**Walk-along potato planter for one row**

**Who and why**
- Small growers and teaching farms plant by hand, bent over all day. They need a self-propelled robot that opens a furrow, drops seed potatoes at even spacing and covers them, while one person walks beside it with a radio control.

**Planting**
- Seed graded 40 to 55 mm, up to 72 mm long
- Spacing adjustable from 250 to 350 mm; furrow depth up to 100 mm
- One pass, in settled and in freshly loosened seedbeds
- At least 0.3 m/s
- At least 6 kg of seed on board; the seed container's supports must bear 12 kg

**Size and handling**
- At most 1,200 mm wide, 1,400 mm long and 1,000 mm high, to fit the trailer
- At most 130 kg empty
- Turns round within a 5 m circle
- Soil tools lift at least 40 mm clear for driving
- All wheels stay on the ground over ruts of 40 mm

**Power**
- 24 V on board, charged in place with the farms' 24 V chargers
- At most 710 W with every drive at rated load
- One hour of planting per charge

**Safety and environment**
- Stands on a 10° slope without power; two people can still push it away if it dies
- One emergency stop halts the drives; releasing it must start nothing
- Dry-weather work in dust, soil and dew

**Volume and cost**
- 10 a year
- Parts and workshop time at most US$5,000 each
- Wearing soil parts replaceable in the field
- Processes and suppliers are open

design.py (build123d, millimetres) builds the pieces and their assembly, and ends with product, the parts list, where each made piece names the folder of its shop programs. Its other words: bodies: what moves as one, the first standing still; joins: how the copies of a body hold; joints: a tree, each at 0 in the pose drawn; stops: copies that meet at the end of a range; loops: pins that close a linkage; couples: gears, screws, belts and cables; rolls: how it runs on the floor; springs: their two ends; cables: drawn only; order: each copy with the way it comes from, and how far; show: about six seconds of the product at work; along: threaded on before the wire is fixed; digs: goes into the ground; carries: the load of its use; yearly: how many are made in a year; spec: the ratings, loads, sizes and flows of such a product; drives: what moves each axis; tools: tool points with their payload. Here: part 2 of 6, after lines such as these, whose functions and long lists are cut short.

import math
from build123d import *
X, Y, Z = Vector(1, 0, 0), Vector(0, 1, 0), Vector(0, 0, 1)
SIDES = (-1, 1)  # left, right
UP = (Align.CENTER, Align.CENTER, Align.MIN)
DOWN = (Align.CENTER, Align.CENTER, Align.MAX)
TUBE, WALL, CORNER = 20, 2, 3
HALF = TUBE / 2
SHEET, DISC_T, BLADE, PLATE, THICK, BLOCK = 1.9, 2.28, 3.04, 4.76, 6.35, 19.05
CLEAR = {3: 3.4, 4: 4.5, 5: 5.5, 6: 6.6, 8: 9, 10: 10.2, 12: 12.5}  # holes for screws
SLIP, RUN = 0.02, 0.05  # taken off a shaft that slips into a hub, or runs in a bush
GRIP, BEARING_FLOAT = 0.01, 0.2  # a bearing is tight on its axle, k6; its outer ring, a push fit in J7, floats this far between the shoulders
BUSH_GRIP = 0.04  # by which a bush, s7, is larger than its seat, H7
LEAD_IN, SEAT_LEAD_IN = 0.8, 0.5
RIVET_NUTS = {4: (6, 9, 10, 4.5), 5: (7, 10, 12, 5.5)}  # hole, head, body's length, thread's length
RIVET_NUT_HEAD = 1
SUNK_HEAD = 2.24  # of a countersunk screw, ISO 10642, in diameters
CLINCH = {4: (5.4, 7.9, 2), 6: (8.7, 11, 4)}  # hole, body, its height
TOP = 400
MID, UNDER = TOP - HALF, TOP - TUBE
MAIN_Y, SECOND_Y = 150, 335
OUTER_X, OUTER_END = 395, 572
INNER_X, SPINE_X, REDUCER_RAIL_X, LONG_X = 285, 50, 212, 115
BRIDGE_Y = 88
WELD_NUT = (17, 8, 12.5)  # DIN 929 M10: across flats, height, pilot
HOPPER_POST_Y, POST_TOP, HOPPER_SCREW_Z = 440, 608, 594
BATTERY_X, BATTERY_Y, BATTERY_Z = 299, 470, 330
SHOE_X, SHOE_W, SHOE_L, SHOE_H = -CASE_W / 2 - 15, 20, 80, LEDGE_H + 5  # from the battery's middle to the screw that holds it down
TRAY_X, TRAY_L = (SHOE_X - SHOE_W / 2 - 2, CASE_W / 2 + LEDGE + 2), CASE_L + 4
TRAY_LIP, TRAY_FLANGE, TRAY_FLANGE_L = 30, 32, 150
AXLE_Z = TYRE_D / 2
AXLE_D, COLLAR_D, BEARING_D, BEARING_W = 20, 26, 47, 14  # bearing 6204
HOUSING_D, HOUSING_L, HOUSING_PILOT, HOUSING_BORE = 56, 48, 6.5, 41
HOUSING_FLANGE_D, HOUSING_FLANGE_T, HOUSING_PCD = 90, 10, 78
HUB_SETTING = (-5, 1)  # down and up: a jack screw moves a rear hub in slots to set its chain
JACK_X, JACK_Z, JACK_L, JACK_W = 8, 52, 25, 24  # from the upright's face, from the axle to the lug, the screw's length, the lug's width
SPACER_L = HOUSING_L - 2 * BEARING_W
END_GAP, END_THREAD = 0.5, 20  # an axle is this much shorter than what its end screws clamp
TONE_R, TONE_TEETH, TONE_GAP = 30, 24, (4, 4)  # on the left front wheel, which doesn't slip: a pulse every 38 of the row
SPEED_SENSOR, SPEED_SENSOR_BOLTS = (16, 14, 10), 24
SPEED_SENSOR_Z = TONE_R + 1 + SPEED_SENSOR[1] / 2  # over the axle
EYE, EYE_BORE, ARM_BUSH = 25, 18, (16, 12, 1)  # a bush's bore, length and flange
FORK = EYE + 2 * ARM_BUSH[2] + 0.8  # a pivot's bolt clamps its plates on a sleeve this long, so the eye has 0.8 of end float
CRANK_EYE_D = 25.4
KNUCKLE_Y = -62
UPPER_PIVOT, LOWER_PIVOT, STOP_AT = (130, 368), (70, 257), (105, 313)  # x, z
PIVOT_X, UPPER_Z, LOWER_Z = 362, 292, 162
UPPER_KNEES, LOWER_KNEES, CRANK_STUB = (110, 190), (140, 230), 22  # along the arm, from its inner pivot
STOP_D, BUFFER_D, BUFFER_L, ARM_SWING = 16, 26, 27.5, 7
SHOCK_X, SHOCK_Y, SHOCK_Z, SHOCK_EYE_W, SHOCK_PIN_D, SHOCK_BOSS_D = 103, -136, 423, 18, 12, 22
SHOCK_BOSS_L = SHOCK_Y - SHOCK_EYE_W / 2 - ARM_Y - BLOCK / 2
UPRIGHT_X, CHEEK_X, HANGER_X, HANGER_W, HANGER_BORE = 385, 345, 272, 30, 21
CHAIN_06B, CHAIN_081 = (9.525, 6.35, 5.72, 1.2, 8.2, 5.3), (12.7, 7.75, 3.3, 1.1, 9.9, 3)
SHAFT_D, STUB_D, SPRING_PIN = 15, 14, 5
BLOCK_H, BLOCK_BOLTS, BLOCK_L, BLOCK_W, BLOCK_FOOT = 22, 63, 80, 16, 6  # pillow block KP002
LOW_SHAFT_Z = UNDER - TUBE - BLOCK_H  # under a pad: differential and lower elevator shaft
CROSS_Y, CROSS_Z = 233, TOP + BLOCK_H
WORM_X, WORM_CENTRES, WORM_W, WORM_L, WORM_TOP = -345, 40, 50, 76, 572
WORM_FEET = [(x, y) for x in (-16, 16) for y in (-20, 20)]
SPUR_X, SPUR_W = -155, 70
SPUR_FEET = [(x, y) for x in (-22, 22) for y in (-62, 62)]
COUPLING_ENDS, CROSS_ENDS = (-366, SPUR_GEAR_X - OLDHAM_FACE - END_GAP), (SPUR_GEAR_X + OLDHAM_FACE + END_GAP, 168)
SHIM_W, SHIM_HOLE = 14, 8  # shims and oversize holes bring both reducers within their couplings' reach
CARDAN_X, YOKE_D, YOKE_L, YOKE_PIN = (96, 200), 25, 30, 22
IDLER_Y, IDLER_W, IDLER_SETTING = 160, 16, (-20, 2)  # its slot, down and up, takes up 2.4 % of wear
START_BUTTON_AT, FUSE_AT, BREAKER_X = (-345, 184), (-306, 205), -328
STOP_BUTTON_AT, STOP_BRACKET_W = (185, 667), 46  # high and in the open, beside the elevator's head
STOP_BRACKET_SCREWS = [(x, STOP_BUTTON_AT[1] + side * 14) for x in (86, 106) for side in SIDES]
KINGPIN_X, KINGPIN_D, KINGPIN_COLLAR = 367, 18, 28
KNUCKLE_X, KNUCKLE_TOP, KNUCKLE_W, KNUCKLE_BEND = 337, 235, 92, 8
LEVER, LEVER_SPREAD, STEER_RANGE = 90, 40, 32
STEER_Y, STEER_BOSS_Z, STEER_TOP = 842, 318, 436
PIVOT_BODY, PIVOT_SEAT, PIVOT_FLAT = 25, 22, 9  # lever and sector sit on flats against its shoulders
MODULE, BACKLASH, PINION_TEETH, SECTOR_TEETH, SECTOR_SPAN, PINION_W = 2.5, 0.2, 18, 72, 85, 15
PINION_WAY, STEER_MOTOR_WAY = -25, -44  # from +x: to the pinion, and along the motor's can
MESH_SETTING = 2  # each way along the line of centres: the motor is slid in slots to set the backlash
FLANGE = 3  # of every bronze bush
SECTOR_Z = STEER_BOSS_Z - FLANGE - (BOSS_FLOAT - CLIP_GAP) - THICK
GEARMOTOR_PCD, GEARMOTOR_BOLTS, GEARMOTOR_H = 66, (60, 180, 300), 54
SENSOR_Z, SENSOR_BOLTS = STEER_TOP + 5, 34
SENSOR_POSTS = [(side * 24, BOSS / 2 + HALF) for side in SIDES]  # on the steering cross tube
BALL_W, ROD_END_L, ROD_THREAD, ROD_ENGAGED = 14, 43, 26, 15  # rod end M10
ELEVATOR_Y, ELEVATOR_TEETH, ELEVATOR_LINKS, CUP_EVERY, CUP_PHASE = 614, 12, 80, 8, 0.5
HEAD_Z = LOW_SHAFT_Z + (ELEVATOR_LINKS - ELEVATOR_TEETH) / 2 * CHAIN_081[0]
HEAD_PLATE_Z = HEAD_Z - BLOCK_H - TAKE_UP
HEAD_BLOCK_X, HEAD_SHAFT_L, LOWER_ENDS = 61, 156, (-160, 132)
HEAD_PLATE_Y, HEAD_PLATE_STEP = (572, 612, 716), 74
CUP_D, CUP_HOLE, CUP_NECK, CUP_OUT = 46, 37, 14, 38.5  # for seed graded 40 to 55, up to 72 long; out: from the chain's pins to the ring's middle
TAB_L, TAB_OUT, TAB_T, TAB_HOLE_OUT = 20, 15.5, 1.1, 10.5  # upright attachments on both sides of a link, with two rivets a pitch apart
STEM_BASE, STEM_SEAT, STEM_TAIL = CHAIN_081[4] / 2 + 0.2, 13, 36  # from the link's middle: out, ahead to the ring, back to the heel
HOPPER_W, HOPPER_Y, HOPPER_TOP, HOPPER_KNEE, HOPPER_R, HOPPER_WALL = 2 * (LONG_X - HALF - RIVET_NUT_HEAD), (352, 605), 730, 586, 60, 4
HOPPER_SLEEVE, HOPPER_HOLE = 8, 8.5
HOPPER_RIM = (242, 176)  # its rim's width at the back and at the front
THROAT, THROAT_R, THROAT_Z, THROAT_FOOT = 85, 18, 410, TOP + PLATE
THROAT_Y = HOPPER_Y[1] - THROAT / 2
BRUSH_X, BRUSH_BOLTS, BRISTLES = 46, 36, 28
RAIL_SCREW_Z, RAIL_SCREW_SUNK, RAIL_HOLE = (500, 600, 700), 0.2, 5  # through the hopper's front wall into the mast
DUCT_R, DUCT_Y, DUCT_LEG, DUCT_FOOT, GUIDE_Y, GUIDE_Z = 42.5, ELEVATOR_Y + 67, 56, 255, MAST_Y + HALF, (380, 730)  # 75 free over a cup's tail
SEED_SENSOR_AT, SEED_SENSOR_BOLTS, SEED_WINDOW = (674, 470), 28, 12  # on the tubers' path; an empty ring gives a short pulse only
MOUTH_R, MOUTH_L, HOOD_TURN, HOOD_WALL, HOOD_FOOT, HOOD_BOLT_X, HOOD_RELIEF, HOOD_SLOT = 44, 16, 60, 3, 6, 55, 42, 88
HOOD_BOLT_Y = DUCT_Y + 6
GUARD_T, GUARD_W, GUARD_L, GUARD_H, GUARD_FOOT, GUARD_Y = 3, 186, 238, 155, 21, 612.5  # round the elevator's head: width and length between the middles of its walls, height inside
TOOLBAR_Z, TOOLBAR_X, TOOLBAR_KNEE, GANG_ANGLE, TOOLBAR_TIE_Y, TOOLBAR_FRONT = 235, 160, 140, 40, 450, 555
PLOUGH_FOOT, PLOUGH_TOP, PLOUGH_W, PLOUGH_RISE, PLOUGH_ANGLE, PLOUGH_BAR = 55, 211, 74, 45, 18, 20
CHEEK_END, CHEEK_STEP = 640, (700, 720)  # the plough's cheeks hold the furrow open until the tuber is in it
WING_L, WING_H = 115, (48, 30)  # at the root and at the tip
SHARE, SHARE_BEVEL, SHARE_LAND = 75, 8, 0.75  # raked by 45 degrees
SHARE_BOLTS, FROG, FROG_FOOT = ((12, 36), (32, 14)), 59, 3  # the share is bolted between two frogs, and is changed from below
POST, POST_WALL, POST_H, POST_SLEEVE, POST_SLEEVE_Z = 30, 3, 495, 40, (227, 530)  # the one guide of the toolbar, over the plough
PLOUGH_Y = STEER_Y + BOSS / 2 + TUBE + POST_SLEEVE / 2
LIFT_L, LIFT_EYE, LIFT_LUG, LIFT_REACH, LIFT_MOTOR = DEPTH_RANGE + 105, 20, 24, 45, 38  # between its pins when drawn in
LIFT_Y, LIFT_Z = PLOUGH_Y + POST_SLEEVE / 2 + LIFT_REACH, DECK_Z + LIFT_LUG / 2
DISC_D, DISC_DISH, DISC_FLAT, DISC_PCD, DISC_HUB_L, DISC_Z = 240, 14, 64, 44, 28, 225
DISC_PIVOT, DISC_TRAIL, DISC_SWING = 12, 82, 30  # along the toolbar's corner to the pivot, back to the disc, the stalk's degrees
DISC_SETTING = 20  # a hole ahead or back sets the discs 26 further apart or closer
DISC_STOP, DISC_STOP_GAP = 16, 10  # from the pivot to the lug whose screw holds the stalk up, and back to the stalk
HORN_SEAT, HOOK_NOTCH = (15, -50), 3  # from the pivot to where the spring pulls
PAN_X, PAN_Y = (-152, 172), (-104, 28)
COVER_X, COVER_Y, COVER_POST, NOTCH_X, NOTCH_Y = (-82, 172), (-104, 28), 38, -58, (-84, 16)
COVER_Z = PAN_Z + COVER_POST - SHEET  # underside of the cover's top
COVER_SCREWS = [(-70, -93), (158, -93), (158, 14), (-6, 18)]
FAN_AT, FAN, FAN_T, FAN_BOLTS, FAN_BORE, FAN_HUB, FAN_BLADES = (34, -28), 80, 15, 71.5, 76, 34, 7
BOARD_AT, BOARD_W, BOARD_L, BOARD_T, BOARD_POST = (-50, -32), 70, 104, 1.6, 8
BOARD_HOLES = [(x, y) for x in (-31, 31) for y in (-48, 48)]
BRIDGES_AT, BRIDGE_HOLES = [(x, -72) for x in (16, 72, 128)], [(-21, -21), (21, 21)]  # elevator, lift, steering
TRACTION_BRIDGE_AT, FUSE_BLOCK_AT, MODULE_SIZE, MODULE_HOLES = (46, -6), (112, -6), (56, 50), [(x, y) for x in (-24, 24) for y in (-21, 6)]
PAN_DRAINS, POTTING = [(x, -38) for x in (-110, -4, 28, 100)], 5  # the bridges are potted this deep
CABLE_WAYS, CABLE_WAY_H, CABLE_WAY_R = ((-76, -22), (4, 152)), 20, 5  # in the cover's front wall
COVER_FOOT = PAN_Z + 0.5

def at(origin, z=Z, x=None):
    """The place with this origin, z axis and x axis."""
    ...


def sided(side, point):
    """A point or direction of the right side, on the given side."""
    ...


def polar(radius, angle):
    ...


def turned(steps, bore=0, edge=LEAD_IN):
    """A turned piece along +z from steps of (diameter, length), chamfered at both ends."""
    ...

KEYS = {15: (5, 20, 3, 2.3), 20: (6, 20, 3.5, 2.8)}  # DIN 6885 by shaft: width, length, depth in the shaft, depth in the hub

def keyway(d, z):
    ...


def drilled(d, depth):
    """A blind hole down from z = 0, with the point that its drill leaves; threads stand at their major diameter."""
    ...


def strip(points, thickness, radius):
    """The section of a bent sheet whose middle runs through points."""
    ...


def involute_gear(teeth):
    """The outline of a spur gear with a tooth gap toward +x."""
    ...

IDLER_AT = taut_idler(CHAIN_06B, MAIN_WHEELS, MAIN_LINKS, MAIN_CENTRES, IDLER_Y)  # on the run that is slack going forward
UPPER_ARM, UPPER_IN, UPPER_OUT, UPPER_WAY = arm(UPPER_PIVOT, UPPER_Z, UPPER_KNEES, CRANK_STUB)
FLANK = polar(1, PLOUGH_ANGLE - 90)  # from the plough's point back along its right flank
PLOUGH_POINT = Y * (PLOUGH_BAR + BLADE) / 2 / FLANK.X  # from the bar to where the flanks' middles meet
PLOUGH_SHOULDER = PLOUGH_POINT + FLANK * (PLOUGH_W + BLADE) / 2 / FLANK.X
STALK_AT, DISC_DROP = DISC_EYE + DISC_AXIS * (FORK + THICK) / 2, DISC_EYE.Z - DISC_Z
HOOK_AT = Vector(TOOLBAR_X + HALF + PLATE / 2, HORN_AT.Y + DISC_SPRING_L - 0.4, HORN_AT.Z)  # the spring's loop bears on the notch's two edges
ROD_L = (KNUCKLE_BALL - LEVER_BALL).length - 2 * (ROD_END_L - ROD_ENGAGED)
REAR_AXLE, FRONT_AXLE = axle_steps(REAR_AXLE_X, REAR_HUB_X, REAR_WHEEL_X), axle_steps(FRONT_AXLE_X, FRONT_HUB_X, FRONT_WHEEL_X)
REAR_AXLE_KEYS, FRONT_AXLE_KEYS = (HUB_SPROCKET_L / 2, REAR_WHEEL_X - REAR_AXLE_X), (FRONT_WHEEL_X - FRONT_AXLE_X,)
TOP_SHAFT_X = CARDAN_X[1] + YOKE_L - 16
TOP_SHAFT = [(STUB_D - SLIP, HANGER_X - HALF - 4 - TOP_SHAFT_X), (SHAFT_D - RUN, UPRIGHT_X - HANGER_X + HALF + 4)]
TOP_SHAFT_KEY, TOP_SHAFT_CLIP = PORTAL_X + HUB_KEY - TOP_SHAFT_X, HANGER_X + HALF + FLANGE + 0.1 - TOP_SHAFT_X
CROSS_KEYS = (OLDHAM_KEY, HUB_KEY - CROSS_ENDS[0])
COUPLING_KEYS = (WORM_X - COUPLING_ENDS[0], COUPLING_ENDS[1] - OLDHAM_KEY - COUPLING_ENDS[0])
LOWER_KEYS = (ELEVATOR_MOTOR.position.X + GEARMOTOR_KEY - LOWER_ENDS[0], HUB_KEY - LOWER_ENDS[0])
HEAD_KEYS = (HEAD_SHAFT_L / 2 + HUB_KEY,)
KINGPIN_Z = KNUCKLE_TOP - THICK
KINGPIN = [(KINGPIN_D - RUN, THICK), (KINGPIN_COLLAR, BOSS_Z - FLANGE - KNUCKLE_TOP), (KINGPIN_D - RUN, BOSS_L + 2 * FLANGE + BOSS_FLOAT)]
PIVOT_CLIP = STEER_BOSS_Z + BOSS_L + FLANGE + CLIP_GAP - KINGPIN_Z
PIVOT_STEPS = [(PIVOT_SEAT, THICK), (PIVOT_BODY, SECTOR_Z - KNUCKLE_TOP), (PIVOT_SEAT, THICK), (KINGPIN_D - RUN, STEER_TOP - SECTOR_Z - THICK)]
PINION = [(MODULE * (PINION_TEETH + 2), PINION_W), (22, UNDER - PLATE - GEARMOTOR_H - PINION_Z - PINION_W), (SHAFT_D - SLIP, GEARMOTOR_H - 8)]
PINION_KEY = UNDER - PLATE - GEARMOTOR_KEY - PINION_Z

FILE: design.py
def make_bell_crank():
    """Welded round the upper arm's inner eye. The lever takes the shock; the fork stops on a buffer at both ends of the arm's swing."""
    lever, stop = Vector(SHOCK_X, SHOCK_Z) - Vector(*UPPER_PIVOT), Vector(*STOP_AT) - Vector(*UPPER_PIVOT)
    notch = stop.length * math.sin(math.radians(ARM_SWING)) + BUFFER_D / 2
    hub, prong, reach = 19, 10, stop.length + 7
    with BuildPart() as crank:
        with BuildSketch():
            Circle(hub)
            with Locations(at((0, 0, 0), Z, (UPPER_WAY.X, UPPER_WAY.Z, 0))):
                Rectangle(CRANK_STUB, TUBE + 8, align=(Align.MIN, Align.CENTER))
            with Locations(at(lever / 2, Z, lever)):
                SlotCenterToCenter(lever.length, 26)
            with Locations(at((0, 0, 0), Z, stop)):
                Polygon((0, -hub + 2), (reach - 25, -notch - prong), (reach, -notch - prong), (reach, notch + prong), (reach - 25, notch + prong), (0, hub - 2), align=None)
                with Locations((reach, 0)):
                    RectangleRounded(BUFFER_D + 18, 2 * notch, 8, mode=Mode.SUBTRACT)
        extrude(amount=BLOCK / 2, both=True)
        Hole((CRANK_EYE_D + 0.1) / 2)
        with Locations(lever):
            Hole(8 / 2)  # M8
    return crank.part


def hub_screws():
    return [polar(HOUSING_PCD / 2, 45 + 90 * k) for k in range(4)]


def make_upright():
    """Its x points forward and its y up, from the axle."""
    back, top, shoulder = KNUCKLE_Y - FORK / 2 - 2 * PLATE, TOP - AXLE_Z, UPPER_Z + 28 - AXLE_Z
    with BuildPart() as upright:
        with BuildSketch() as outline:
            Polygon((back, -12), (-40, -50), (28, -50), (46, -32), (46, 110), (20, top), (-20, top), (-24, shoulder + 20), (back, shoulder), align=None)
            fillet(outline.vertices(), 6)
            with Locations((-8, 108)):
                SlotCenterToCenter(40, 44, rotation=90, mode=Mode.SUBTRACT)  # lets soil fall through
            with Locations((0, sum(HUB_SETTING) / 2)):
                SlotCenterToCenter(HUB_SETTING[1] - HUB_SETTING[0], HOUSING_D + 0.3, rotation=90, mode=Mode.SUBTRACT)
                with Locations(*hub_screws()):
                    SlotCenterToCenter(HUB_SETTING[1] - HUB_SETTING[0], CLEAR[6], rotation=90, mode=Mode.SUBTRACT)
        extrude(amount=THICK)
        with Locations((0, LOW_SHAFT_Z - AXLE_Z)):
            Hole(HANGER_BORE / 2 + 1)  # way in for reamer and top shaft
    return upright.part


def make_jack_lug():
    """From its screw's axis; it is welded to an upright or to the toolbar toward -x."""
    with BuildPart() as lug:
        with BuildSketch() as outline:
            with Locations((-JACK_X, 0)):
                Rectangle(JACK_X + 8, JACK_W, align=(Align.MIN, Align.CENTER))
            fillet(outline.vertices().group_by(Axis.X)[-1], 6)
        extrude(amount=THICK)
        Hole(6 / 2)  # M6
    return lug.part


def make_upright_cheek():
    with BuildPart() as cheek:
        with BuildSketch() as outline:
            with Locations((CHEEK_X - PIVOT_X, -22)):
                Rectangle(UPRIGHT_X - CHEEK_X, UPPER_Z - LOWER_Z + 44, align=(Align.MIN, Align.MIN))
            fillet(outline.vertices().group_by(Axis.X)[0], 16)
        extrude(amount=PLATE / 2, both=True)
        with Locations((0, 0), (0, UPPER_Z - LOWER_Z)):
            Hole(CLEAR[10] / 2)
    return cheek.part


def make_motor_plate():
    with BuildPart() as plate:
        with BuildSketch():
            with Locations((-(OUTER_X + INNER_X) / 2 - WORM_X, 0)):
                RectangleRounded(OUTER_X - INNER_X + 6, 2 * (CROSS_Y - MAIN_Y) - 34, 5)
        extrude(amount=PLATE)
        with Locations(*WORM_FEET):
            Hole(SHIM_HOLE / 2)
        with Locations(Vector(*START_BUTTON_AT) - Vector(WORM_X, CROSS_Y)):
            Hole(16.2 / 2)  # 16 mm push button
        with Locations(Vector(*FUSE_AT) - Vector(WORM_X, CROSS_Y - 30)):
            Hole(4 / 2)  # M4
    return plate.part


def make_reducer_plate():
    with BuildPart() as plate:
        with BuildSketch():
            with Locations((0, (MAIN_Y + SECOND_Y) / 2 - CROSS_Y)):
                RectangleRounded(2 * (REDUCER_RAIL_X + SPUR_X), SECOND_Y - MAIN_Y + 6, 5)
            RectangleRounded(SPUR_W + 4, 100, 5, mode=Mode.SUBTRACT)  # for the reducer's belly
        extrude(amount=PLATE)
        with Locations(*SPUR_FEET):
            Hole(SHIM_HOLE / 2)
    return plate.part


def make_reducer_shim():
    """Under two feet of either reducer. It is left out or doubled if the hubs of a coupling stand more than 1 apart in height."""
    near, far = WORM_FEET[-1][0], SPUR_FEET[-1][0]
    with BuildPart() as shim:
        with BuildSketch():
            RectangleRounded(2 * far + SHIM_W, SHIM_W, 2)
            with GridLocations(near + far, 0, 2, 1):
                SlotCenterToCenter(far - near, CLEAR[6], mode=Mode.SUBTRACT)
        extrude(amount=SHEET)
    return shim.part


def make_idler_bracket():
    """Its x points forward and its y up, from the idler's bolt; it is welded to the idler bridge's front and underside."""
    front, under, edge = BRIDGE_Y + HALF - IDLER_AT.Y, UNDER - TUBE - IDLER_AT.Z, 12
    low, high = IDLER_SETTING[0] - edge, IDLER_SETTING[1] + edge
    with BuildPart() as bracket:
        with BuildSketch() as outline:
            Polygon((front - TUBE, under), (front - TUBE, under - 10), (-edge, low), (edge, low), (edge, high), (front + 8, under + 16), (front, under + 16), (front, under), align=None)
            fillet(outline.vertices().filter_by_position(Axis.X, -edge, edge), 5)
            with Locations((0, sum(IDLER_SETTING) / 2)):
                SlotCenterToCenter(IDLER_SETTING[1] - IDLER_SETTING[0], CLEAR[8], rotation=90, mode=Mode.SUBTRACT)
        extrude(amount=PLATE)
    return bracket.part


def gearmotor_screws():
    return [polar(GEARMOTOR_PCD / 2, a) for a in GEARMOTOR_BOLTS]


def make_steering_motor_plate():
    with BuildPart() as plate:
        with BuildSketch():
            RectangleRounded(92, 92, 12, rotation=STEER_MOTOR_WAY)
            with Locations(*gearmotor_screws()):
                SlotCenterToCenter(2 * MESH_SETTING, CLEAR[6], rotation=STEER_MOTOR_WAY - PINION_WAY, mode=Mode.SUBTRACT)
        extrude(amount=-PLATE)
    return plate.part


def make_elevator_motor_plate():
    with BuildPart() as plate:
        with BuildSketch():
            with Locations((-6, -42)):
                RectangleRounded(78, 42 + MID + 4 - LOW_SHAFT_Z, 6, align=(Align.CENTER, Align.MIN))
            with Locations((0, -30)):
                SlotCenterToCenter(60, SHAFT_D + 2, rotation=90, mode=Mode.SUBTRACT)  # the shaft comes in from below
        extrude(amount=-PLATE)
        with Locations(*gearmotor_screws()):
            Hole(CLEAR[6] / 2)
    return plate.part


def make_head_plate():
    with BuildPart() as plate:
        with BuildSketch():
            for x, y in ((HEAD_PLATE_STEP, HEAD_PLATE_Y[0]), (LONG_X + HALF + 3, HEAD_PLATE_Y[1])):
                with Locations((DUCT_R + SHEET, y)):
                    RectangleRounded(x - DUCT_R - SHEET, HEAD_PLATE_Y[2] - y, 3, align=(Align.MIN, Align.MIN))
        extrude(amount=THICK / 2, both=True)
        with Locations(*[(HEAD_BLOCK_X, ELEVATOR_Y + s * BLOCK_BOLTS / 2) for s in SIDES], (HOOD_BOLT_X, HOOD_BOLT_Y)):
            Hole(6 / 2)  # M6
        with Locations(*STOP_BRACKET_SCREWS):
            Hole(4 / 2)  # M4
    return plate.part


def make_stop_bracket():
    start = STOP_BRACKET_SCREWS[0][0] - 7
    with BuildPart() as bracket:
        with BuildSketch() as outline:
            with Locations((start, STOP_BUTTON_AT[1])):
                Rectangle(STOP_BUTTON_AT[0] + STOP_BRACKET_W / 2 - start, STOP_BRACKET_W, align=(Align.MIN, Align.CENTER))
            fillet(outline.vertices().group_by(Axis.X)[-1], 20)
            fillet(outline.vertices().group_by(Axis.X)[0], 3)
        extrude(amount=PLATE)
        with Locations(*STOP_BRACKET_SCREWS):
            Hole(CLEAR[4] / 2)
        with Locations(STOP_BUTTON_AT):
            Hole(22.3 / 2)  # 22 mm push button
    return bracket.part


def make_throat_plate():
    with BuildPart() as plate:
        with BuildSketch():
            with Locations((0, 22)):
                RectangleRounded(2 * LONG_X, 44, 4)
            RectangleRounded(2 * BRUSH_X + 16, THROAT + 12, 8)
            Rectangle(TUBE + 10, GUIDE_Y - THROAT_Y, align=(Align.CENTER, Align.MIN))  # the mast's foot
            RectangleRounded(THROAT - 2 * HOPPER_WALL, THROAT - 2 * HOPPER_WALL, THROAT_R - HOPPER_WALL, mode=Mode.SUBTRACT)
        extrude(amount=PLATE)
        with GridLocations(2 * BRUSH_X, BRUSH_BOLTS, 2, 2):
            Hole(4 / 2)  # M4
    return plate.part


def make_duct_guide():
    """Closes the duct behind the descending chain."""
    with BuildPart() as guide:
        Box(2 * DUCT_R, GUIDE_Z[1] - GUIDE_Z[0], SHEET, align=(Align.CENTER, Align.MIN, Align.MIN))
    return guide.part


def pivot_hole():
    """For a seat of the steering pivot, with its flat toward +y."""
    with BuildSketch() as hole:
        Circle((PIVOT_SEAT + 0.1) / 2)
        with Locations((0, PIVOT_FLAT + 0.05)):
            Rectangle(PIVOT_SEAT, PIVOT_SEAT, align=(Align.CENTER, Align.MIN), mode=Mode.SUBTRACT)
    return hole.sketch


def make_steering_lever():
    """At full lock one of its two horns lies against the side of the guide sleeve: the lock stops."""
    near, x = PLOUGH_Y - POST_SLEEVE / 2 - STEER_Y, POST_SLEEVE / 2
    horn = [Vector(p).rotate(Axis.Z, -STEER_RANGE) for p in ((x + 14, near + 16), (x, near + 16), (x, near - 6))]
    right = [Vector(LEVER_SPREAD + 20, -LEVER - 14), Vector(32, -16), *horn]
    with BuildPart() as lever:
        with BuildSketch() as outline:
            Polygon(*right, (0, 20), *[sided(-1, p) for p in right[::-1]], align=None)
            fillet(outline.vertices().group_by(Axis.Y)[0], 12)
            add(pivot_hole(), mode=Mode.SUBTRACT)
        extrude(amount=THICK)
        with Locations((-LEVER_SPREAD, -LEVER), (LEVER_SPREAD, -LEVER)):
            Hole(CLEAR[10] / 2)
    return lever.part


def sector_blank():
    with BuildSketch() as blank:
        tip = MODULE * (SECTOR_TEETH / 2 + 1)
        with BuildLine():
            corners = [polar(tip, s * SECTOR_SPAN / 2) for s in SIDES]
            heels = [polar(20, s * 90) for s in SIDES]
            ThreePointArc(corners[0], (tip, 0), corners[1])
            Polyline(corners[1], polar(36, SECTOR_SPAN / 2), heels[1])
            ThreePointArc(heels[1], (-20, 0), heels[0])
            Polyline(heels[0], polar(36, -SECTOR_SPAN / 2), corners[0])
        make_face()
        add(pivot_hole(), rotation=-PINION_WAY, mode=Mode.SUBTRACT)
    return blank.sketch


def make_steering_sector():
    with BuildPart() as sector:
        with BuildSketch():
            add(involute_gear(SECTOR_TEETH), rotation=180 / SECTOR_TEETH)
            add(sector_blank(), mode=Mode.INTERSECT)
        extrude(amount=THICK)
    return sector.part


def make_sensor_bracket():
    """From the steering pivot's axis; it is screwed on after the pivot's bushes are pressed in."""
    with BuildPart() as bracket:
        with BuildSketch():
            with Locations((0, -14)):
                RectangleRounded(2 * SENSOR_POSTS[1][0] + 16, SENSOR_POSTS[1][1] + 14 + 8, 6, align=(Align.CENTER, Align.MIN))
        extrude(amount=PLATE)
        Hole(10 / 2)
        with GridLocations(SENSOR_BOLTS, 0, 2, 1):
            Hole(4 / 2)  # M4
        with Locations(*SENSOR_POSTS):
            Hole(CLEAR[5] / 2)
    return bracket.part


def make_disc_stalk():
    """From its pivot: x runs along the toolbar's corner, and y up. The spring pulls the horn forward against the stop screw;
    at the top of its swing the nose lies on that screw's lug."""
    hub, edge, (seat, low) = 14, DISC_STOP - DISC_STOP_GAP, HORN_SEAT
    row, lug = Vector(DISC_SETTING - DISC_TRAIL, -DISC_DROP), JACK_W / 2 - HALF - EYE / 2
    back = seat - HOOK_NOTCH
    with BuildPart() as stalk:
        with BuildSketch():
            with Locations(at(row / 2, Z, row)):
                SlotCenterToCenter(row.length, 2 * hub)
            with Locations((-DISC_TRAIL, -DISC_DROP)):
                SlotCenterToCenter(2 * DISC_SETTING, 2 * hub)
            Polygon((edge - hub, 0), (edge - hub, low + 18), (back, low + 5), (back, low - 7), (back + 10, low - 7), (back + 10, low + 8), (edge, low + 20), (edge, 0), align=None)
            with Locations((back, low)):
                Circle(HOOK_NOTCH, mode=Mode.SUBTRACT)
            with Locations(Rot(0, 0, DISC_SWING)):
                Polygon((0, lug), (DISC_STOP + 8, lug), (DISC_STOP + 8, 0), (0, hub - 1), align=None)
        extrude(amount=THICK / 2, both=True)
        Hole(CLEAR[10] / 2)
        with Locations((-DISC_TRAIL, -DISC_DROP)), GridLocations(DISC_SETTING, 0, 3, 1):
            Hole(CLEAR[12] / 2)
    return stalk.part


def make_spring_hook():
    """From the floor of its notch: x points forward and y up. It is welded to the toolbar's side."""
    with BuildPart() as hook:
        with BuildSketch() as outline:
            with Locations((HOOK_NOTCH, -7)):
                Rectangle(11, TOOLBAR_Z + 14 - HOOK_AT.Z, align=(Align.MAX, Align.MIN))
            fillet(outline.vertices(), 2)
            with Locations((HOOK_NOTCH, 0)):
                Circle(HOOK_NOTCH, mode=Mode.SUBTRACT)
        extrude(amount=PLATE / 2, both=True)
    return hook.part


def make_plough_beam():
    """From the plough bar's axis. It closes the plough's nose, and carries the guide post and the actuator's lugs."""
    nose, half = LIFT_Y + LIFT_REACH - PLOUGH_Y, PLOUGH_W / 2 + BLADE + 3
    right = [(half, PLOUGH_SHOULDER.Y - 20), (half, PLOUGH_SHOULDER.Y), (POST / 2 + 6, -POST / 2), (POST / 2 + 3, nose)]
    with BuildPart() as beam:
        with BuildSketch() as outline:
            Polygon(*right, *[sided(-1, p) for p in right[::-1]], align=None)
            fillet(outline.vertices(), 3)
        extrude(amount=THICK)
    return beam.part


def make_share():
    """Its x points forward and its y up, from the foot of the plough's nose. The raked edge is ground from both sides."""
    edge = Vector(-1, 1).normalized()
    with BuildPart() as share:
        with BuildSketch():
            Polygon((0, 0), (SHARE, 0), (0, SHARE), align=None)
        extrude(amount=THICK / 2, both=True)
        with BuildSketch(Plane((SHARE, 0, 0), x_dir=Z.cross(edge), z_dir=edge)):
            for s in SIDES:
                Polygon(*[(0, s * SHARE_LAND / 2), (SHARE_BEVEL, s * THICK / 2), (0, s * THICK / 2)][::s], align=None)
        extrude(amount=2 * SHARE, both=True, mode=Mode.SUBTRACT)
        with Locations(*SHARE_BOLTS):
            Hole(CLEAR[6] / 2)
    return share.part


def make_frog():
    """In the share's coordinates. Two are welded to the plough's nose, with the share between them."""
    nose = PLOUGH_BAR / 2 + BLADE
    back = math.sqrt(nose ** 2 - (THICK / 2) ** 2) - nose
    with BuildPart() as frog:
        with BuildSketch() as outline:
            Polygon((back, FROG_FOOT), (FROG - FROG_FOOT, FROG_FOOT), (back, FROG - back), align=None)
            fillet(outline.vertices().sort_by(Axis.X)[-1], 3)
        extrude(amount=BLADE / 2, both=True)
        with Locations(*SHARE_BOLTS):
            Hole(CLEAR[6] / 2)
    return frog.part


def make_tone_wheel():
    with BuildPart() as wheel:
        with BuildSketch():
            Circle(TONE_R)
            with PolarLocations(TONE_R, TONE_TEETH):
                Rectangle(2 * TONE_GAP[0], TONE_GAP[1], mode=Mode.SUBTRACT)
        extrude(amount=SHEET)
        Hole(8.2 / 2)
    return wheel.part


def make_cup_stem():
    """From the middle of its link: y points away from the chain, and x the way it travels. It is riveted between the link's attachments,
    and its tail lies on the three links behind, which the rail backs. The 143 N at which the clutch slips put 570 N on a rivet."""
    top = CUP_OUT - CUP_HOLE / 2
    with BuildPart() as stem:
        with BuildSketch() as outline:
            Polygon((-STEM_TAIL, STEM_BASE), (STEM_SEAT, STEM_BASE), (STEM_SEAT, top), (-TAB_L / 2, TAB_OUT), (-STEM_TAIL, STEM_BASE + 5), align=None)
            fillet(outline.vertices().group_by(Axis.X)[0], 2)
        extrude(amount=PLATE / 2, both=True)
        with Locations((0, TAB_HOLE_OUT)), GridLocations(CHAIN_081[0], 0, 2, 1):
            Hole(3.1 / 2)
    return stem.part


def make_cup():
    """From the ring's middle; its neck is welded on the stem. It bears 360 N at its tip."""
    with BuildPart() as cup:
        with BuildSketch() as outline:
            Circle(CUP_D / 2)
            Rectangle(CUP_OUT - STEM_BASE, CUP_NECK, align=(Align.MAX, Align.CENTER))
            fillet(outline.vertices().group_by(Axis.X)[1], 6)
        extrude(amount=PLATE)
        Hole(CUP_HOLE / 2)
    return cup.part


def make_plough_wing():
    """Hangs under the toolbar's nose, from the plough's cheek outward. It stays above the ground, and keeps the spoil out of the furrow."""
    with BuildPart() as wing:
        with BuildSketch() as outline:
            Polygon((0, 0), (0, -WING_H[0]), (WING_L, -WING_H[1]), (WING_L, 0), align=None)
            fillet(outline.vertices().group_by(Axis.X)[-1].sort_by(Axis.Y)[0], 10)
        extrude(amount=BLADE / 2, both=True)
    return wing.part


def make_lift_lug():
    """From its pin's axis, along +x."""
    with BuildPart() as lug:
        with BuildSketch():
            Circle(LIFT_LUG / 2)
            Rectangle(LIFT_REACH, LIFT_LUG, align=(Align.MIN, Align.CENTER))
        extrude(amount=PLATE / 2, both=True)
        Hole(6.2 / 2)
    return lug.part


def make_battery_keeper():
    """On the tray's outer wall; the battery's ledge slides under it."""
    with BuildPart() as keeper:
        Box(120, 10, THICK, align=(Align.CENTER, Align.MIN, Align.MIN))
    return keeper.part


def board_posts():
    boards = [([BOARD_AT], BOARD_HOLES), (BRIDGES_AT, BRIDGE_HOLES), ([TRACTION_BRIDGE_AT, FUSE_BLOCK_AT], MODULE_HOLES)]
    return [Vector(*place) + Vector(*hole) for places, holes in boards for place in places for hole in holes]


def make_floor_pan():
    with BuildPart() as pan:
        with BuildSketch():
            with Locations((PAN_X[0], PAN_Y[0])):
                RectangleRounded(PAN_X[1] - PAN_X[0] - 8, PAN_Y[1] - PAN_Y[0], 4, align=(Align.MIN, Align.MIN))
        extrude(amount=SHEET)
        with Locations(*board_posts()):
            Hole(4.2 / 2)  # clinch standoffs M3
        with Locations(*COVER_SCREWS):
            Hole(7.1 / 2)  # clinch standoffs M4
        with Locations(*PAN_DRAINS):
            Hole(8 / 2)
    return pan.part


# ---------------------------------------------------------------- bent sheet

def make_battery_tray():
    """Drawn for the right side, from the middle of the battery's underside; the flange goes under the outer rail."""
    inner, outer, l = TRAY_X[0] - SHEET / 2, TRAY_X[1] + SHEET / 2, (TRAY_L + SHEET) / 2
    floor, flat, flange = -SHEET / 2, 1.5 * SHEET, UNDER - BATTERY_Z - SHEET / 2
    with BuildPart() as tray:
        with BuildSketch(Plane.XZ):
            add(strip([(inner, TRAY_LIP), (inner, floor), (outer, floor), (outer, flange), (outer + TRAY_FLANGE, flange)], SHEET, SHEET))
        extrude(amount=l - flat, both=True)
        with BuildSketch(Plane.YZ.offset(inner + flat)):
            add(strip([(-l, TOP - BATTERY_Z + 4), (-l, floor), (l, floor), (l, TOP - BATTERY_Z + 4)], SHEET, SHEET))
        extrude(amount=outer - inner - 2 * flat)
        with BuildSketch(Plane.XY.offset(25)):
            with Locations(*[(outer - SHEET, s * (TRAY_FLANGE_L + l) / 2) for s in SIDES]):
                Rectangle(2 * TRAY_FLANGE, l, align=(Align.MIN, Align.CENTER))
        extrude(amount=flange, mode=Mode.SUBTRACT)
        with GridLocations(0, 100, 1, 2):
            Hole(8 / 2)  # drains
        with Locations((SHOE_X, 0, 0)):
            Cylinder(CLINCH[6][0] / 2, SHEET, align=DOWN, mode=Mode.SUBTRACT)  # clinch nut M6
    return tray.part


def make_cover():
    """From the underside of its top. The notch leaves the controller's terminals free; air comes in at the open left end, and the fan blows it out upward."""
    top, foot, flat = SHEET / 2, COVER_FOOT - COVER_Z, 1.5 * SHEET
    back, front, right = COVER_Y[0] + SHEET / 2, COVER_Y[1] - SHEET / 2, COVER_X[1] - SHEET / 2
    with BuildPart() as cover:
        with BuildSketch(Plane.YZ.offset(COVER_X[0])):
            add(strip([(back, foot), (back, top), (front, top), (front, foot)], SHEET, SHEET))
        extrude(amount=right - flat - COVER_X[0])
        with BuildSketch(Plane.XZ.offset(flat - front)):
            add(strip([(right - 20, top), (right, top), (right, foot)], SHEET, SHEET))
        extrude(amount=front - back - 2 * flat)
        with BuildSketch(Plane.XZ.offset(-COVER_Y[1])):
            for start, end in CABLE_WAYS:
                with Locations(((start + end) / 2, foot)):
                    RectangleRounded(end - start, 2 * CABLE_WAY_H, CABLE_WAY_R)
        extrude(amount=SHEET, mode=Mode.SUBTRACT)
        with BuildSketch():
            with Locations((COVER_X[0], sum(NOTCH_Y) / 2)):
                RectangleRounded(2 * (NOTCH_X - COVER_X[0]), NOTCH_Y[1] - NOTCH_Y[0], 3)
            with Locations(FAN_AT):
                Circle(FAN_BORE / 2)
                with GridLocations(FAN_BOLTS, FAN_BOLTS, 2, 2):
                    Circle(CLINCH[4][0] / 2)  # clinch nuts M4
            with Locations(*COVER_SCREWS):
                Circle(CLEAR[4] / 2)
        extrude(amount=SHEET, mode=Mode.SUBTRACT)
    return cover.part


def make_head_guard():
    """From the top of the head plates, under its middle. Its left foot lies on a head plate, and its right foot on the stop bracket."""
    w, l, top, flat, foot = GUARD_W / 2, GUARD_L / 2, GUARD_H + GUARD_T / 2, 1.5 * GUARD_T, GUARD_T / 2
    with BuildPart() as guard:
        with BuildSketch(Plane.XZ):
            add(strip([(-w - GUARD_FOOT, foot), (-w, foot), (-w, top), (w, top), (w, PLATE + foot), (w + GUARD_FOOT, PLATE + foot)], GUARD_T, GUARD_T))
        extrude(amount=l - flat, both=True)
        with BuildSketch(Plane.YZ):
            add(strip([(-l, 0), (-l, top), (l, top), (l, 0)], GUARD_T, GUARD_T))
        extrude(amount=w - flat, both=True)
        with Locations(*[(side * x, y - GUARD_Y) for side in SIDES for x, y in STOP_BRACKET_SCREWS[2:]]):
            Hole(CLEAR[4] / 2)
    return guard.part


def make_right_knuckle():
    """From the kingpin's axis, at the axle's height. The top leg carries the kingpin and runs on as the steering arm."""
    leg, top = KNUCKLE_X + THICK / 2 - KINGPIN_X, KNUCKLE_TOP - THICK / 2 - AXLE_Z
    with BuildPart() as knuckle:
        with BuildSketch(Plane.XZ):
            add(strip([(leg, -KNUCKLE_W / 2), (leg, top), (20, top)], THICK, KNUCKLE_BEND))
        extrude(amount=KNUCKLE_W / 2, both=True)
        with BuildSketch(Plane.XY.offset(top - THICK / 2)) as steering_arm:
            Polygon((20, 0), (-13, 0), (-13, -LEVER - 14), (13, -LEVER - 14), (20, -KNUCKLE_W / 2), align=None)
            fillet(steering_arm.vertices().group_by(Axis.Y)[0], 12)
        extrude(amount=THICK)
        with BuildSketch(Plane.XY.offset(top - THICK / 2)):
            Circle(KINGPIN_D / 2)
            with Locations((0, -LEVER)):
                Circle(CLEAR[10] / 2)
        extrude(amount=THICK, mode=Mode.SUBTRACT)
        with BuildSketch(Plane.YZ.offset(leg - THICK / 2)):
            Circle(HOUSING_D / 2 + 0.15)
            with Locations(*hub_screws()):
                Circle(CLEAR[6] / 2)
        extrude(amount=THICK, mode=Mode.SUBTRACT)
    return knuckle.part


def make_left_knuckle():
    with BuildPart() as knuckle:
        add(make_right_knuckle())
        mirror(about=Plane.YZ, mode=Mode.REPLACE)
        with Locations(at((0, 0, SPEED_SENSOR_Z), X, Y)), GridLocations(SPEED_SENSOR_BOLTS, 0, 2, 1):
            Hole(3 / 2)  # M3
    return knuckle.part


def make_duct():
    """From the axis of its round back, at its foot; it is open toward the chain."""
    with BuildPart() as duct:
        with BuildSketch():
            for r, mode in ((DUCT_R + SHEET, Mode.ADD), (DUCT_R, Mode.SUBTRACT)):
                with Locations((0, -DUCT_LEG)):
                    SlotCenterToCenter(2 * DUCT_LEG, 2 * r, rotation=90, mode=mode)
            with Locations((0, -DUCT_LEG)):
                Rectangle(4 * DUCT_R, 4 * DUCT_LEG, align=(Align.CENTER, Align.MAX), mode=Mode.SUBTRACT)
        extrude(amount=HEAD_PLATE_Z - DUCT_FOOT)
        with BuildSketch(Plane.YZ):
            with Locations((SEED_SENSOR_AT[0] - DUCT_Y, SEED_SENSOR_AT[1] - DUCT_FOOT)):
                Circle(SEED_WINDOW / 2)
                with GridLocations(0, SEED_SENSOR_BOLTS, 1, 2):
                    Circle(3 / 2)  # clinch studs M3
        extrude(amount=2 * DUCT_R, mode=Mode.SUBTRACT)
    return duct.part


def make_plough():
    """From the foot of its bar: a sharp V, whose lower edges rise outward, and two cheeks. These stand higher behind the steering lever."""
    low, high, end = PLOUGH_TOP - PLOUGH_FOOT, TOOLBAR_Z + HALF - PLOUGH_FOOT, CHEEK_END - PLOUGH_Y
    right, flank = [Vector(PLOUGH_SHOULDER.X, end), PLOUGH_SHOULDER], (PLOUGH_SHOULDER - PLOUGH_POINT).length
    with BuildPart() as plough:
        with BuildSketch():
            add(strip([*right, PLOUGH_POINT, *[sided(-1, p) for p in right[::-1]]], BLADE, PLOUGH_BAR / 2))
        extrude(amount=high)
        with BuildSketch(Plane.YZ):
            Polygon((CHEEK_STEP[0] - PLOUGH_Y, high), (CHEEK_STEP[1] - PLOUGH_Y, low), (PLOUGH_POINT.Y, low), (PLOUGH_POINT.Y, high), align=None)
            with Locations((end, 0)):
                Rectangle(PLOUGH_SHOULDER.Y + 5 - end, PLOUGH_RISE, align=(Align.MIN, Align.MIN))
        extrude(amount=PLOUGH_W, both=True, mode=Mode.SUBTRACT)
        for way in (sided(s, FLANK) for s in SIDES):
            with BuildSketch(Plane(PLOUGH_POINT, x_dir=way, z_dir=way.cross(Z))):
                Polygon((45, 0), (flank, 0), (flank, PLOUGH_RISE), (flank - 12, PLOUGH_RISE), align=None)
            extrude(amount=BLADE, both=True, mode=Mode.SUBTRACT)
    return plough.part


def disc_face(r):
    """The height of the disc's hollow face at radius r: flat under the hub, then a cone toward -z."""
    return -DISC_DISH * max(r - DISC_FLAT / 2, 0) / (DISC_D - DISC_FLAT) * 2


def disc_screws():
    return [polar(DISC_PCD / 2, 45 + 90 * k) for k in range(4)]


DISC_BEVEL = 6


def make_covering_disc():
    flat, rim = DISC_FLAT / 2, DISC_D / 2
    back = DISC_T * math.hypot(1, DISC_DISH / (rim - flat))
    with BuildPart() as disc:
        with BuildSketch(Plane.XZ):
            Polygon((6, 0), (flat, 0), (rim, -DISC_DISH), (rim, 0.5 - DISC_DISH), (rim - DISC_BEVEL, disc_face(rim - DISC_BEVEL) + back), (flat + 0.2, DISC_T), (6, DISC_T), align=None)
        revolve(axis=Axis.Z)
        with Locations(*disc_screws()):
            Hole(CLEAR[6] / 2)
    return disc.part


# ---------------------------------------------------------------- turned pieces

def shaft(steps, d=SHAFT_D, keys=(), tapped=()):
    """tapped: "start" or "end", for an M8 end screw."""
    length = sum(step[1] for step in steps)
    with BuildPart() as piece:
        add(turned(steps))
        for z in keys:
            add(keyway(d, z), mode=Mode.SUBTRACT)
        for end in tapped:
            with Locations(Pos(0, 0, length) if end == "end" else Rot(180, 0, 0)):
                add(drilled(8, END_THREAD), mode=Mode.SUBTRACT)
    return piece.part

def make_rear_axle():
    return shaft(REAR_AXLE, AXLE_D, REAR_AXLE_KEYS, ("start", "end"))


def make_front_axle():
    return shaft(FRONT_AXLE, AXLE_D, FRONT_AXLE_KEYS, ("start", "end"))


def make_cross_shaft():
    return shaft([(SHAFT_D - SLIP, CROSS_ENDS[1] - CROSS_ENDS[0])], keys=CROSS_KEYS)


def make_coupling_shaft():
    return shaft([(SHAFT_D - SLIP, COUPLING_ENDS[1] - COUPLING_ENDS[0])], keys=COUPLING_KEYS)


def make_lower_shaft():
    return shaft([(SHAFT_D - SLIP, LOWER_ENDS[1] - LOWER_ENDS[0])], keys=LOWER_KEYS)


def make_head_shaft():
    return shaft([(SHAFT_D - SLIP, HEAD_SHAFT_L)], keys=HEAD_KEYS)


def make_kingpin():
    return shaft(KINGPIN, tapped=("end",))


CIRCLIPS = {15: (14.3, 1, 1.1, 2.2), 18: (17, 1.2, 1.3, 2.4)}  # DIN 471 by shaft: groove, thickness, groove's width, ring's width


def groove(d, z):
    with BuildPart() as room:
        with BuildSketch(Plane.XY.offset(z)):
            Circle(d)
            Circle(CIRCLIPS[d][0] / 2, mode=Mode.SUBTRACT)
        extrude(amount=CIRCLIPS[d][2])
    return room.part


def make_top_shaft():
    with BuildPart() as top:
        add(shaft(TOP_SHAFT, keys=(TOP_SHAFT_KEY,)))
        add(groove(SHAFT_D, TOP_SHAFT_CLIP), mode=Mode.SUBTRACT)
        with Locations(at((0, 0, CARDAN_X[1] + YOKE_PIN - TOP_SHAFT_X), X)):
            Hole(SPRING_PIN / 2)
        Cone(2, 0, 2, align=UP, mode=Mode.SUBTRACT)  # centre hole
    return top.part


PIVOT_SOCKET, PIVOT_SCREW = 12, 6


def make_steering_pivot():
    length = STEER_TOP - KINGPIN_Z
    with BuildPart() as pivot:
        add(turned(PIVOT_STEPS))
        with Locations(*[(0, PIVOT_FLAT, z - KINGPIN_Z) for z in (KINGPIN_Z, SECTOR_Z)]):
            Box(PIVOT_SEAT, PIVOT_SEAT, THICK, align=(Align.CENTER, Align.MIN, Align.MIN), mode=Mode.SUBTRACT)
        add(groove(KINGPIN_D, PIVOT_CLIP), mode=Mode.SUBTRACT)
        with Locations((0, 0, length)):
            add(drilled(6.1, PIVOT_SOCKET), mode=Mode.SUBTRACT)  # takes the potentiometer's shaft
        with Locations(at((0, 0, length - PIVOT_SCREW), X)):
            Cylinder(4 / 2, KINGPIN_D, align=UP, mode=Mode.SUBTRACT)  # M4
    return pivot.part


def make_steering_pinion():
    with BuildPart() as pinion:
        add(shaft(PINION, keys=(PINION_KEY,)))
        with BuildSketch():
            Circle(PINION[0][0])
            add(involute_gear(PINION_TEETH), mode=Mode.SUBTRACT)
        extrude(amount=PINION_W, mode=Mode.SUBTRACT)
    return pinion.part


HOUSING = [(HOUSING_D, HOUSING_PILOT), (HOUSING_FLANGE_D, HOUSING_FLANGE_T), (HOUSING_D, HOUSING_L - HOUSING_PILOT - HOUSING_FLANGE_T)]


def make_hub_housing():
    seat = BEARING_D / 2
    with BuildPart() as housing:
        add(turned(HOUSING, HOUSING_BORE))
        with Locations(Pos(0, 0, HOUSING_L), Rot(180, 0, 0)):
            Cylinder(seat, BEARING_W + BEARING_FLOAT / 2, align=DOWN, mode=Mode.SUBTRACT)
            Cone(seat, seat + LEAD_IN, LEAD_IN, align=DOWN, mode=Mode.SUBTRACT)
        with Locations(*hub_screws()):
            Hole(6 / 2)  # M6
    return housing.part


AXLE_SPACER, STOP_SPACER, PIVOT_SLEEVE = ([(COLLAR_D, SPACER_L)], 20.5), ([(STOP_D, FORK)], 10.2), ([(ARM_BUSH[0] - 0.03, FORK)], 10.2)
SHOCK_PIN = ([(SHOCK_BOSS_D, SHOCK_BOSS_L), (SHOCK_PIN_D - RUN, SHOCK_EYE_W + 0.3)], 8.2)


def make_axle_spacer():
    return turned(*AXLE_SPACER, edge=0.4)


def make_stop_spacer():
    return turned(*STOP_SPACER, edge=0.4)


def make_pivot_sleeve():
    """Clamped between the plates by its bolt, at 45 N m; the arm's bushes run on it."""
    return turned(*PIVOT_SLEEVE, edge=0.4)


def make_shock_pin():
    return turned(*SHOCK_PIN, edge=0.4)


ROD_RELIEF = (7.8, 4)
TIE_ROD = [(10, ROD_THREAD), ROD_RELIEF, (12, ROD_L - 2 * (ROD_THREAD + ROD_RELIEF[1])), ROD_RELIEF, (10, ROD_THREAD)]  # M10 at both ends


def make_tie_rod():
    return turned(TIE_ROD, edge=1.2)


# ---------------------------------------------------------------- hopper, hood, board

# Share of the funnel's height, and of its narrowing: the floor slopes by 43 degrees at least, so that tubers slide to the throat
FUNNEL = [(0, 0), (0.04, 0.012), (0.09, 0.053), (0.2, 0.173), (0.5, 0.5), (0.8, 0.827), (0.91, 0.947), (0.96, 0.988), (1, 1)]


def hopper_body(wall=0, past=0):
    """The hopper's outside, or with wall the room in it; past: how far it runs on beyond rim and throat."""
    def section(z, narrow, slope=0, widths=(HOPPER_W, HOPPER_W)):
        slope /= HOPPER_KNEE - THROAT_Z
        run = (HOPPER_Y[1] - THROAT - HOPPER_Y[0], (HOPPER_W - THROAT) / 2)
        front, side = (wall * math.hypot(1, slope * r) for r in run)
        y0, y1 = HOPPER_Y[0] + narrow * run[0] + front, HOPPER_Y[1] - wall
        with BuildSketch(Plane.XY.offset(z)) as sketch:
            taper = (widths[1] - widths[0]) / 2 / (HOPPER_Y[1] - HOPPER_Y[0])
            x0, x1 = (width / 2 - narrow * run[1] - side * math.hypot(1, taper) - end * taper * wall for end, width in zip(SIDES, widths))
            Polygon((x0, y0), (x1, y1), (-x1, y1), (-x0, y0), align=None)
            fillet(sketch.vertices(), HOPPER_R + narrow * (THROAT_R - HOPPER_R) - wall)
        return sketch.sketch

    slopes = [0, *((b[1] - a[1]) / (b[0] - a[0]) for a, b in zip(FUNNEL, FUNNEL[2:])), 0]
    funnel = [section(HOPPER_KNEE - h * (HOPPER_KNEE - THROAT_Z), n, s) for (h, n), s in zip(FUNNEL, slopes)]
    rim = [section(z, 0, widths=HOPPER_RIM) for z in (HOPPER_TOP + past, HOPPER_TOP - 10)]
    with BuildPart() as body:
        loft([*rim, section(POST_TOP, 0), *funnel, section(THROAT_FOOT - past, 1)], ruled=True)
    return body.part


def make_hopper():
    with BuildPart() as hopper:
        add(hopper_body())
        add(hopper_body(HOPPER_WALL, 1), mode=Mode.SUBTRACT)
        with Locations(at((0, HOPPER_POST_Y, HOPPER_SCREW_Z), X)):
            Hole(HOPPER_HOLE / 2)
        with Locations(*[at((0, HOPPER_Y[1], z), Y) for z in RAIL_SCREW_Z]):
            Cylinder(RAIL_HOLE / 2, 3 * HOPPER_WALL, mode=Mode.SUBTRACT)
    return hopper.part


def make_hood():
    """From the head shaft's axis: an elbow round it, from the duct up to a mouth with a lead-in."""
    middle, outer = DUCT_Y - ELEVATOR_Y, DUCT_R + HOOD_WALL
    mouth = Rot(HOOD_TURN, 0, 0) * Pos(0, middle, 0)
    with BuildPart() as hood:
        with BuildSketch(Plane.XY.offset(HEAD_PLATE_Z - HEAD_Z)):
            with Locations((0, HOOD_BOLT_Y - ELEVATOR_Y)):
                SlotCenterToCenter(2 * HOOD_BOLT_X, 22)
                with GridLocations(2 * HOOD_BOLT_X, 0, 2, 1):
                    Circle(CLEAR[6] / 2, mode=Mode.SUBTRACT)
            with Locations((0, middle)):
                Circle(DUCT_R + 1, mode=Mode.SUBTRACT)
        extrude(amount=HOOD_FOOT)
        with BuildSketch() as ring:
            with Locations((0, middle)):
                Circle(outer)
                Circle(DUCT_R, mode=Mode.SUBTRACT)
        extrude(amount=HEAD_PLATE_Z - HEAD_Z)
        revolve(ring.sketch, Axis.X, HOOD_TURN)
        with BuildSketch(Plane(mouth * Plane.XZ.location)):
            Polygon((DUCT_R, 0), (outer, 0), (outer, MOUTH_L), (MOUTH_R, MOUTH_L), align=None)
        revolve(axis=Axis(mouth))
        with BuildSketch():
            Trapezoid(HOOD_SLOT, HOOD_RELIEF, 57, align=(Align.CENTER, Align.MIN))
        revolve(axis=Axis.X, mode=Mode.SUBTRACT)  # round the sprocket and the cups' stems, with its flanks square to the wall
    return hood.part


def make_controller_board():
    with BuildPart() as board:
        Box(BOARD_W, BOARD_L, BOARD_T, align=UP)
        with Locations(*BOARD_HOLES):
            Hole(3.2 / 2)
    return board.part


# ---------------------------------------------------------------- standard parts

HEXAGON = {3: (5.5, 2, 2.4, 4), 6: (10, 4, 5.2, 7), 8: (13, 5.3, 6.8, 9.2), 10: (16, 6.4, 8.4, 11.4), 12: (18, 7.5, 10.8, 14.4)}  # across flats, head, nut, lock nut
CAP = {3: (5.5, 2.5), 4: (7, 3), 5: (8.5, 4), 6: (10, 5), 8: (13, 6)}  # head, key


def hexagon(d, height):
    flats = HEXAGON[d][0]
    with BuildPart() as head:
        with BuildSketch():
            RegularPolygon(flats / 2, 6, major_radius=False)
        extrude(amount=height)
        add(turned([(1.16 * flats, height)], edge=0.08 * flats), mode=Mode.INTERSECT)
    return head.part


def make_hex_bolt(d, length):
    with BuildPart() as bolt:
        add(hexagon(d, HEXAGON[d][1]))
        Cylinder(d / 2, length, align=DOWN)
        chamfer(bolt.faces().sort_by(Axis.Z)[0].edges(), 0.6)
    return bolt.part


def make_cap_screw(d, length):
    with BuildPart() as screw:
        Cylinder(CAP[d][0] / 2, d, align=UP)
        Cylinder(d / 2, length, align=DOWN)
        chamfer(screw.faces().sort_by(Axis.Z)[0].edges() + screw.faces().sort_by(Axis.Z)[-1].edges(), 0.1 * d)
        with BuildSketch(Plane.XY.offset(d)):
            RegularPolygon(CAP[d][1] / 2, 6, major_radius=False)
        extrude(amount=-0.55 * d, mode=Mode.SUBTRACT)
    return screw.part


def make_button_screw(d, length):
    with BuildPart() as screw:
        with BuildSketch(Plane.XZ):
            with BuildLine():
                Polyline((0.38 * d, 0.55 * d), (0, 0.55 * d), (0, -length), (0.38 * d, -length), (d / 2, 0.12 * d - length), (d / 2, 0), (0.95 * d, 0), (0.95 * d, 0.08 * d))
                RadiusArc((0.95 * d, 0.08 * d), (0.38 * d, 0.55 * d), -d)
            make_face()
        revolve(axis=Axis.Z)
        with BuildSketch(Plane.XY.offset(0.55 * d)):
            RegularPolygon(0.31 * d, 6, major_radius=False)
        extrude(amount=-0.33 * d, mode=Mode.SUBTRACT)
    return screw.part


def make_sunk_screw(d, length):
    head = SUNK_HEAD * d / 2
    with BuildPart() as screw:
        with BuildSketch(Plane.XZ):
            Polygon((0, 0), (0, -length), (0.4 * d, -length), (d / 2, 0.1 * d - length), (d / 2, d / 2 - head), (head, 0), align=None)
        revolve(axis=Axis.Z)
        with BuildSketch():
            RegularPolygon(0.31 * d, 6, major_radius=False)
        extrude(amount=-0.44 * d, mode=Mode.SUBTRACT)
    return screw.part


def make_set_screw(d, length):
    with BuildPart() as screw:
        Cylinder(d / 2, length, align=DOWN)
        chamfer(screw.faces().sort_by(Axis.Z)[0].edges(), 0.12 * d)
        with BuildSketch():
            RegularPolygon(d / 4, 6, major_radius=False)
        extrude(amount=-0.4 * length, mode=Mode.SUBTRACT)
    return screw.part


def make_lock_nut(d):
    flats, _, nut, height = HEXAGON[d]
    with BuildPart() as lock:
        add(hexagon(d, nut))
        with Locations((0, 0, nut)):
            Cone(0.47 * flats, 0.4 * flats, height - nut, align=UP)
        Hole(d / 2)
    return lock.part


def make_thin_nut(d):
    with BuildPart() as nut:
        add(hexagon(d, d / 2))
        Hole(d / 2)
    return nut.part


def make_weld_nut():
    flats, height, pilot = WELD_NUT
    with BuildPart() as nut:
        with BuildSketch():
            RegularPolygon(flats / 2, 6, major_radius=False)
        extrude(amount=height)
        Cylinder(pilot / 2 - 0.1, 1.2, align=DOWN)
        Hole(10 / 2)
    return nut.part


def make_ring(bore, outside, height):
    """A washer, a clinch standoff or one ring of a ball bearing."""
    with BuildPart() as ring:
        Cylinder(outside / 2, height, align=UP)
        Hole(bore / 2)
    return ring.part


def make_bush(bore, outside, length, flange=FLANGE):
    with BuildPart() as bush:
        Cylinder(outside / 2 + 3, flange, align=UP)
        Cylinder((outside + BUSH_GRIP) / 2, length - flange, align=DOWN)
        Hole(bore / 2)
        chamfer(bush.faces().sort_by(Axis.Z)[0].outer_wire().edges(), 0.4)
    return bush.part


def make_key(d):
    width, length, _, _ = KEYS[d]
    with BuildPart() as key:
        with BuildSketch():
            SlotOverall(length, width)
        extrude(amount=width)
    return key.part


def make_circlip(d):
    groove_d, thickness, _, width = CIRCLIPS[d]
    with BuildPart() as clip:
        with BuildSketch():
            Circle(groove_d / 2 + width)
            with Locations(*[(groove_d / 2 + 1.6, s * 3.3) for s in SIDES]):
                Circle(2)
                Circle(0.85, mode=Mode.SUBTRACT)
            Circle(groove_d / 2, mode=Mode.SUBTRACT)
            Rectangle(d, 3.2, align=(Align.MIN, Align.CENTER), mode=Mode.SUBTRACT)
        extrude(amount=thickness)
    return clip.part


def make_spring_pin(length):
    """Runs down from z = 0; its slot faces -y."""
    wall, taper, slot = 1, 1, 0.6
    with BuildPart() as pin:
        with Locations((0, 0, -length / 2)):
            Cylinder(SPRING_PIN / 2, length)
            chamfer(pin.edges().filter_by(GeomType.CIRCLE), taper, 0.5 * wall)
            Cylinder(SPRING_PIN / 2 - wall, length, mode=Mode.SUBTRACT)
        with Locations((0, -SPRING_PIN / 2, -length / 2)):
            Box(slot, SPRING_PIN, length, mode=Mode.SUBTRACT)
    return pin.part


def make_rivet_nut(d):
    """Its head sits on z = 0."""
    hole, head, length, thread = RIVET_NUTS[d]
    with BuildPart() as nut:
        Cylinder(head / 2, RIVET_NUT_HEAD, align=UP)
        Cylinder(hole / 2, length, align=DOWN)
        chamfer(nut.faces().sort_by(Axis.Z)[0].edges(), 0.4)
        Hole(d / 2)
        with Locations((0, 0, thread - length)):
            Cylinder(d / 2 + 0.3, length, align=UP, mode=Mode.SUBTRACT)
    return nut.part


def make_clinch_nut(d):
    hole, body, height = CLINCH[d]
    with BuildPart() as nut:
        Cylinder(body / 2, height, align=UP)
        Cylinder(hole / 2, 0.9, align=DOWN)
        Hole(d / 2)
    return nut.part


def make_clinch_stud():
    with BuildPart() as stud:
        Cylinder(3 / 2, 10, align=UP)
        chamfer(stud.faces().sort_by(Axis.Z)[-1].edges(), 0.36)
    return stud.part
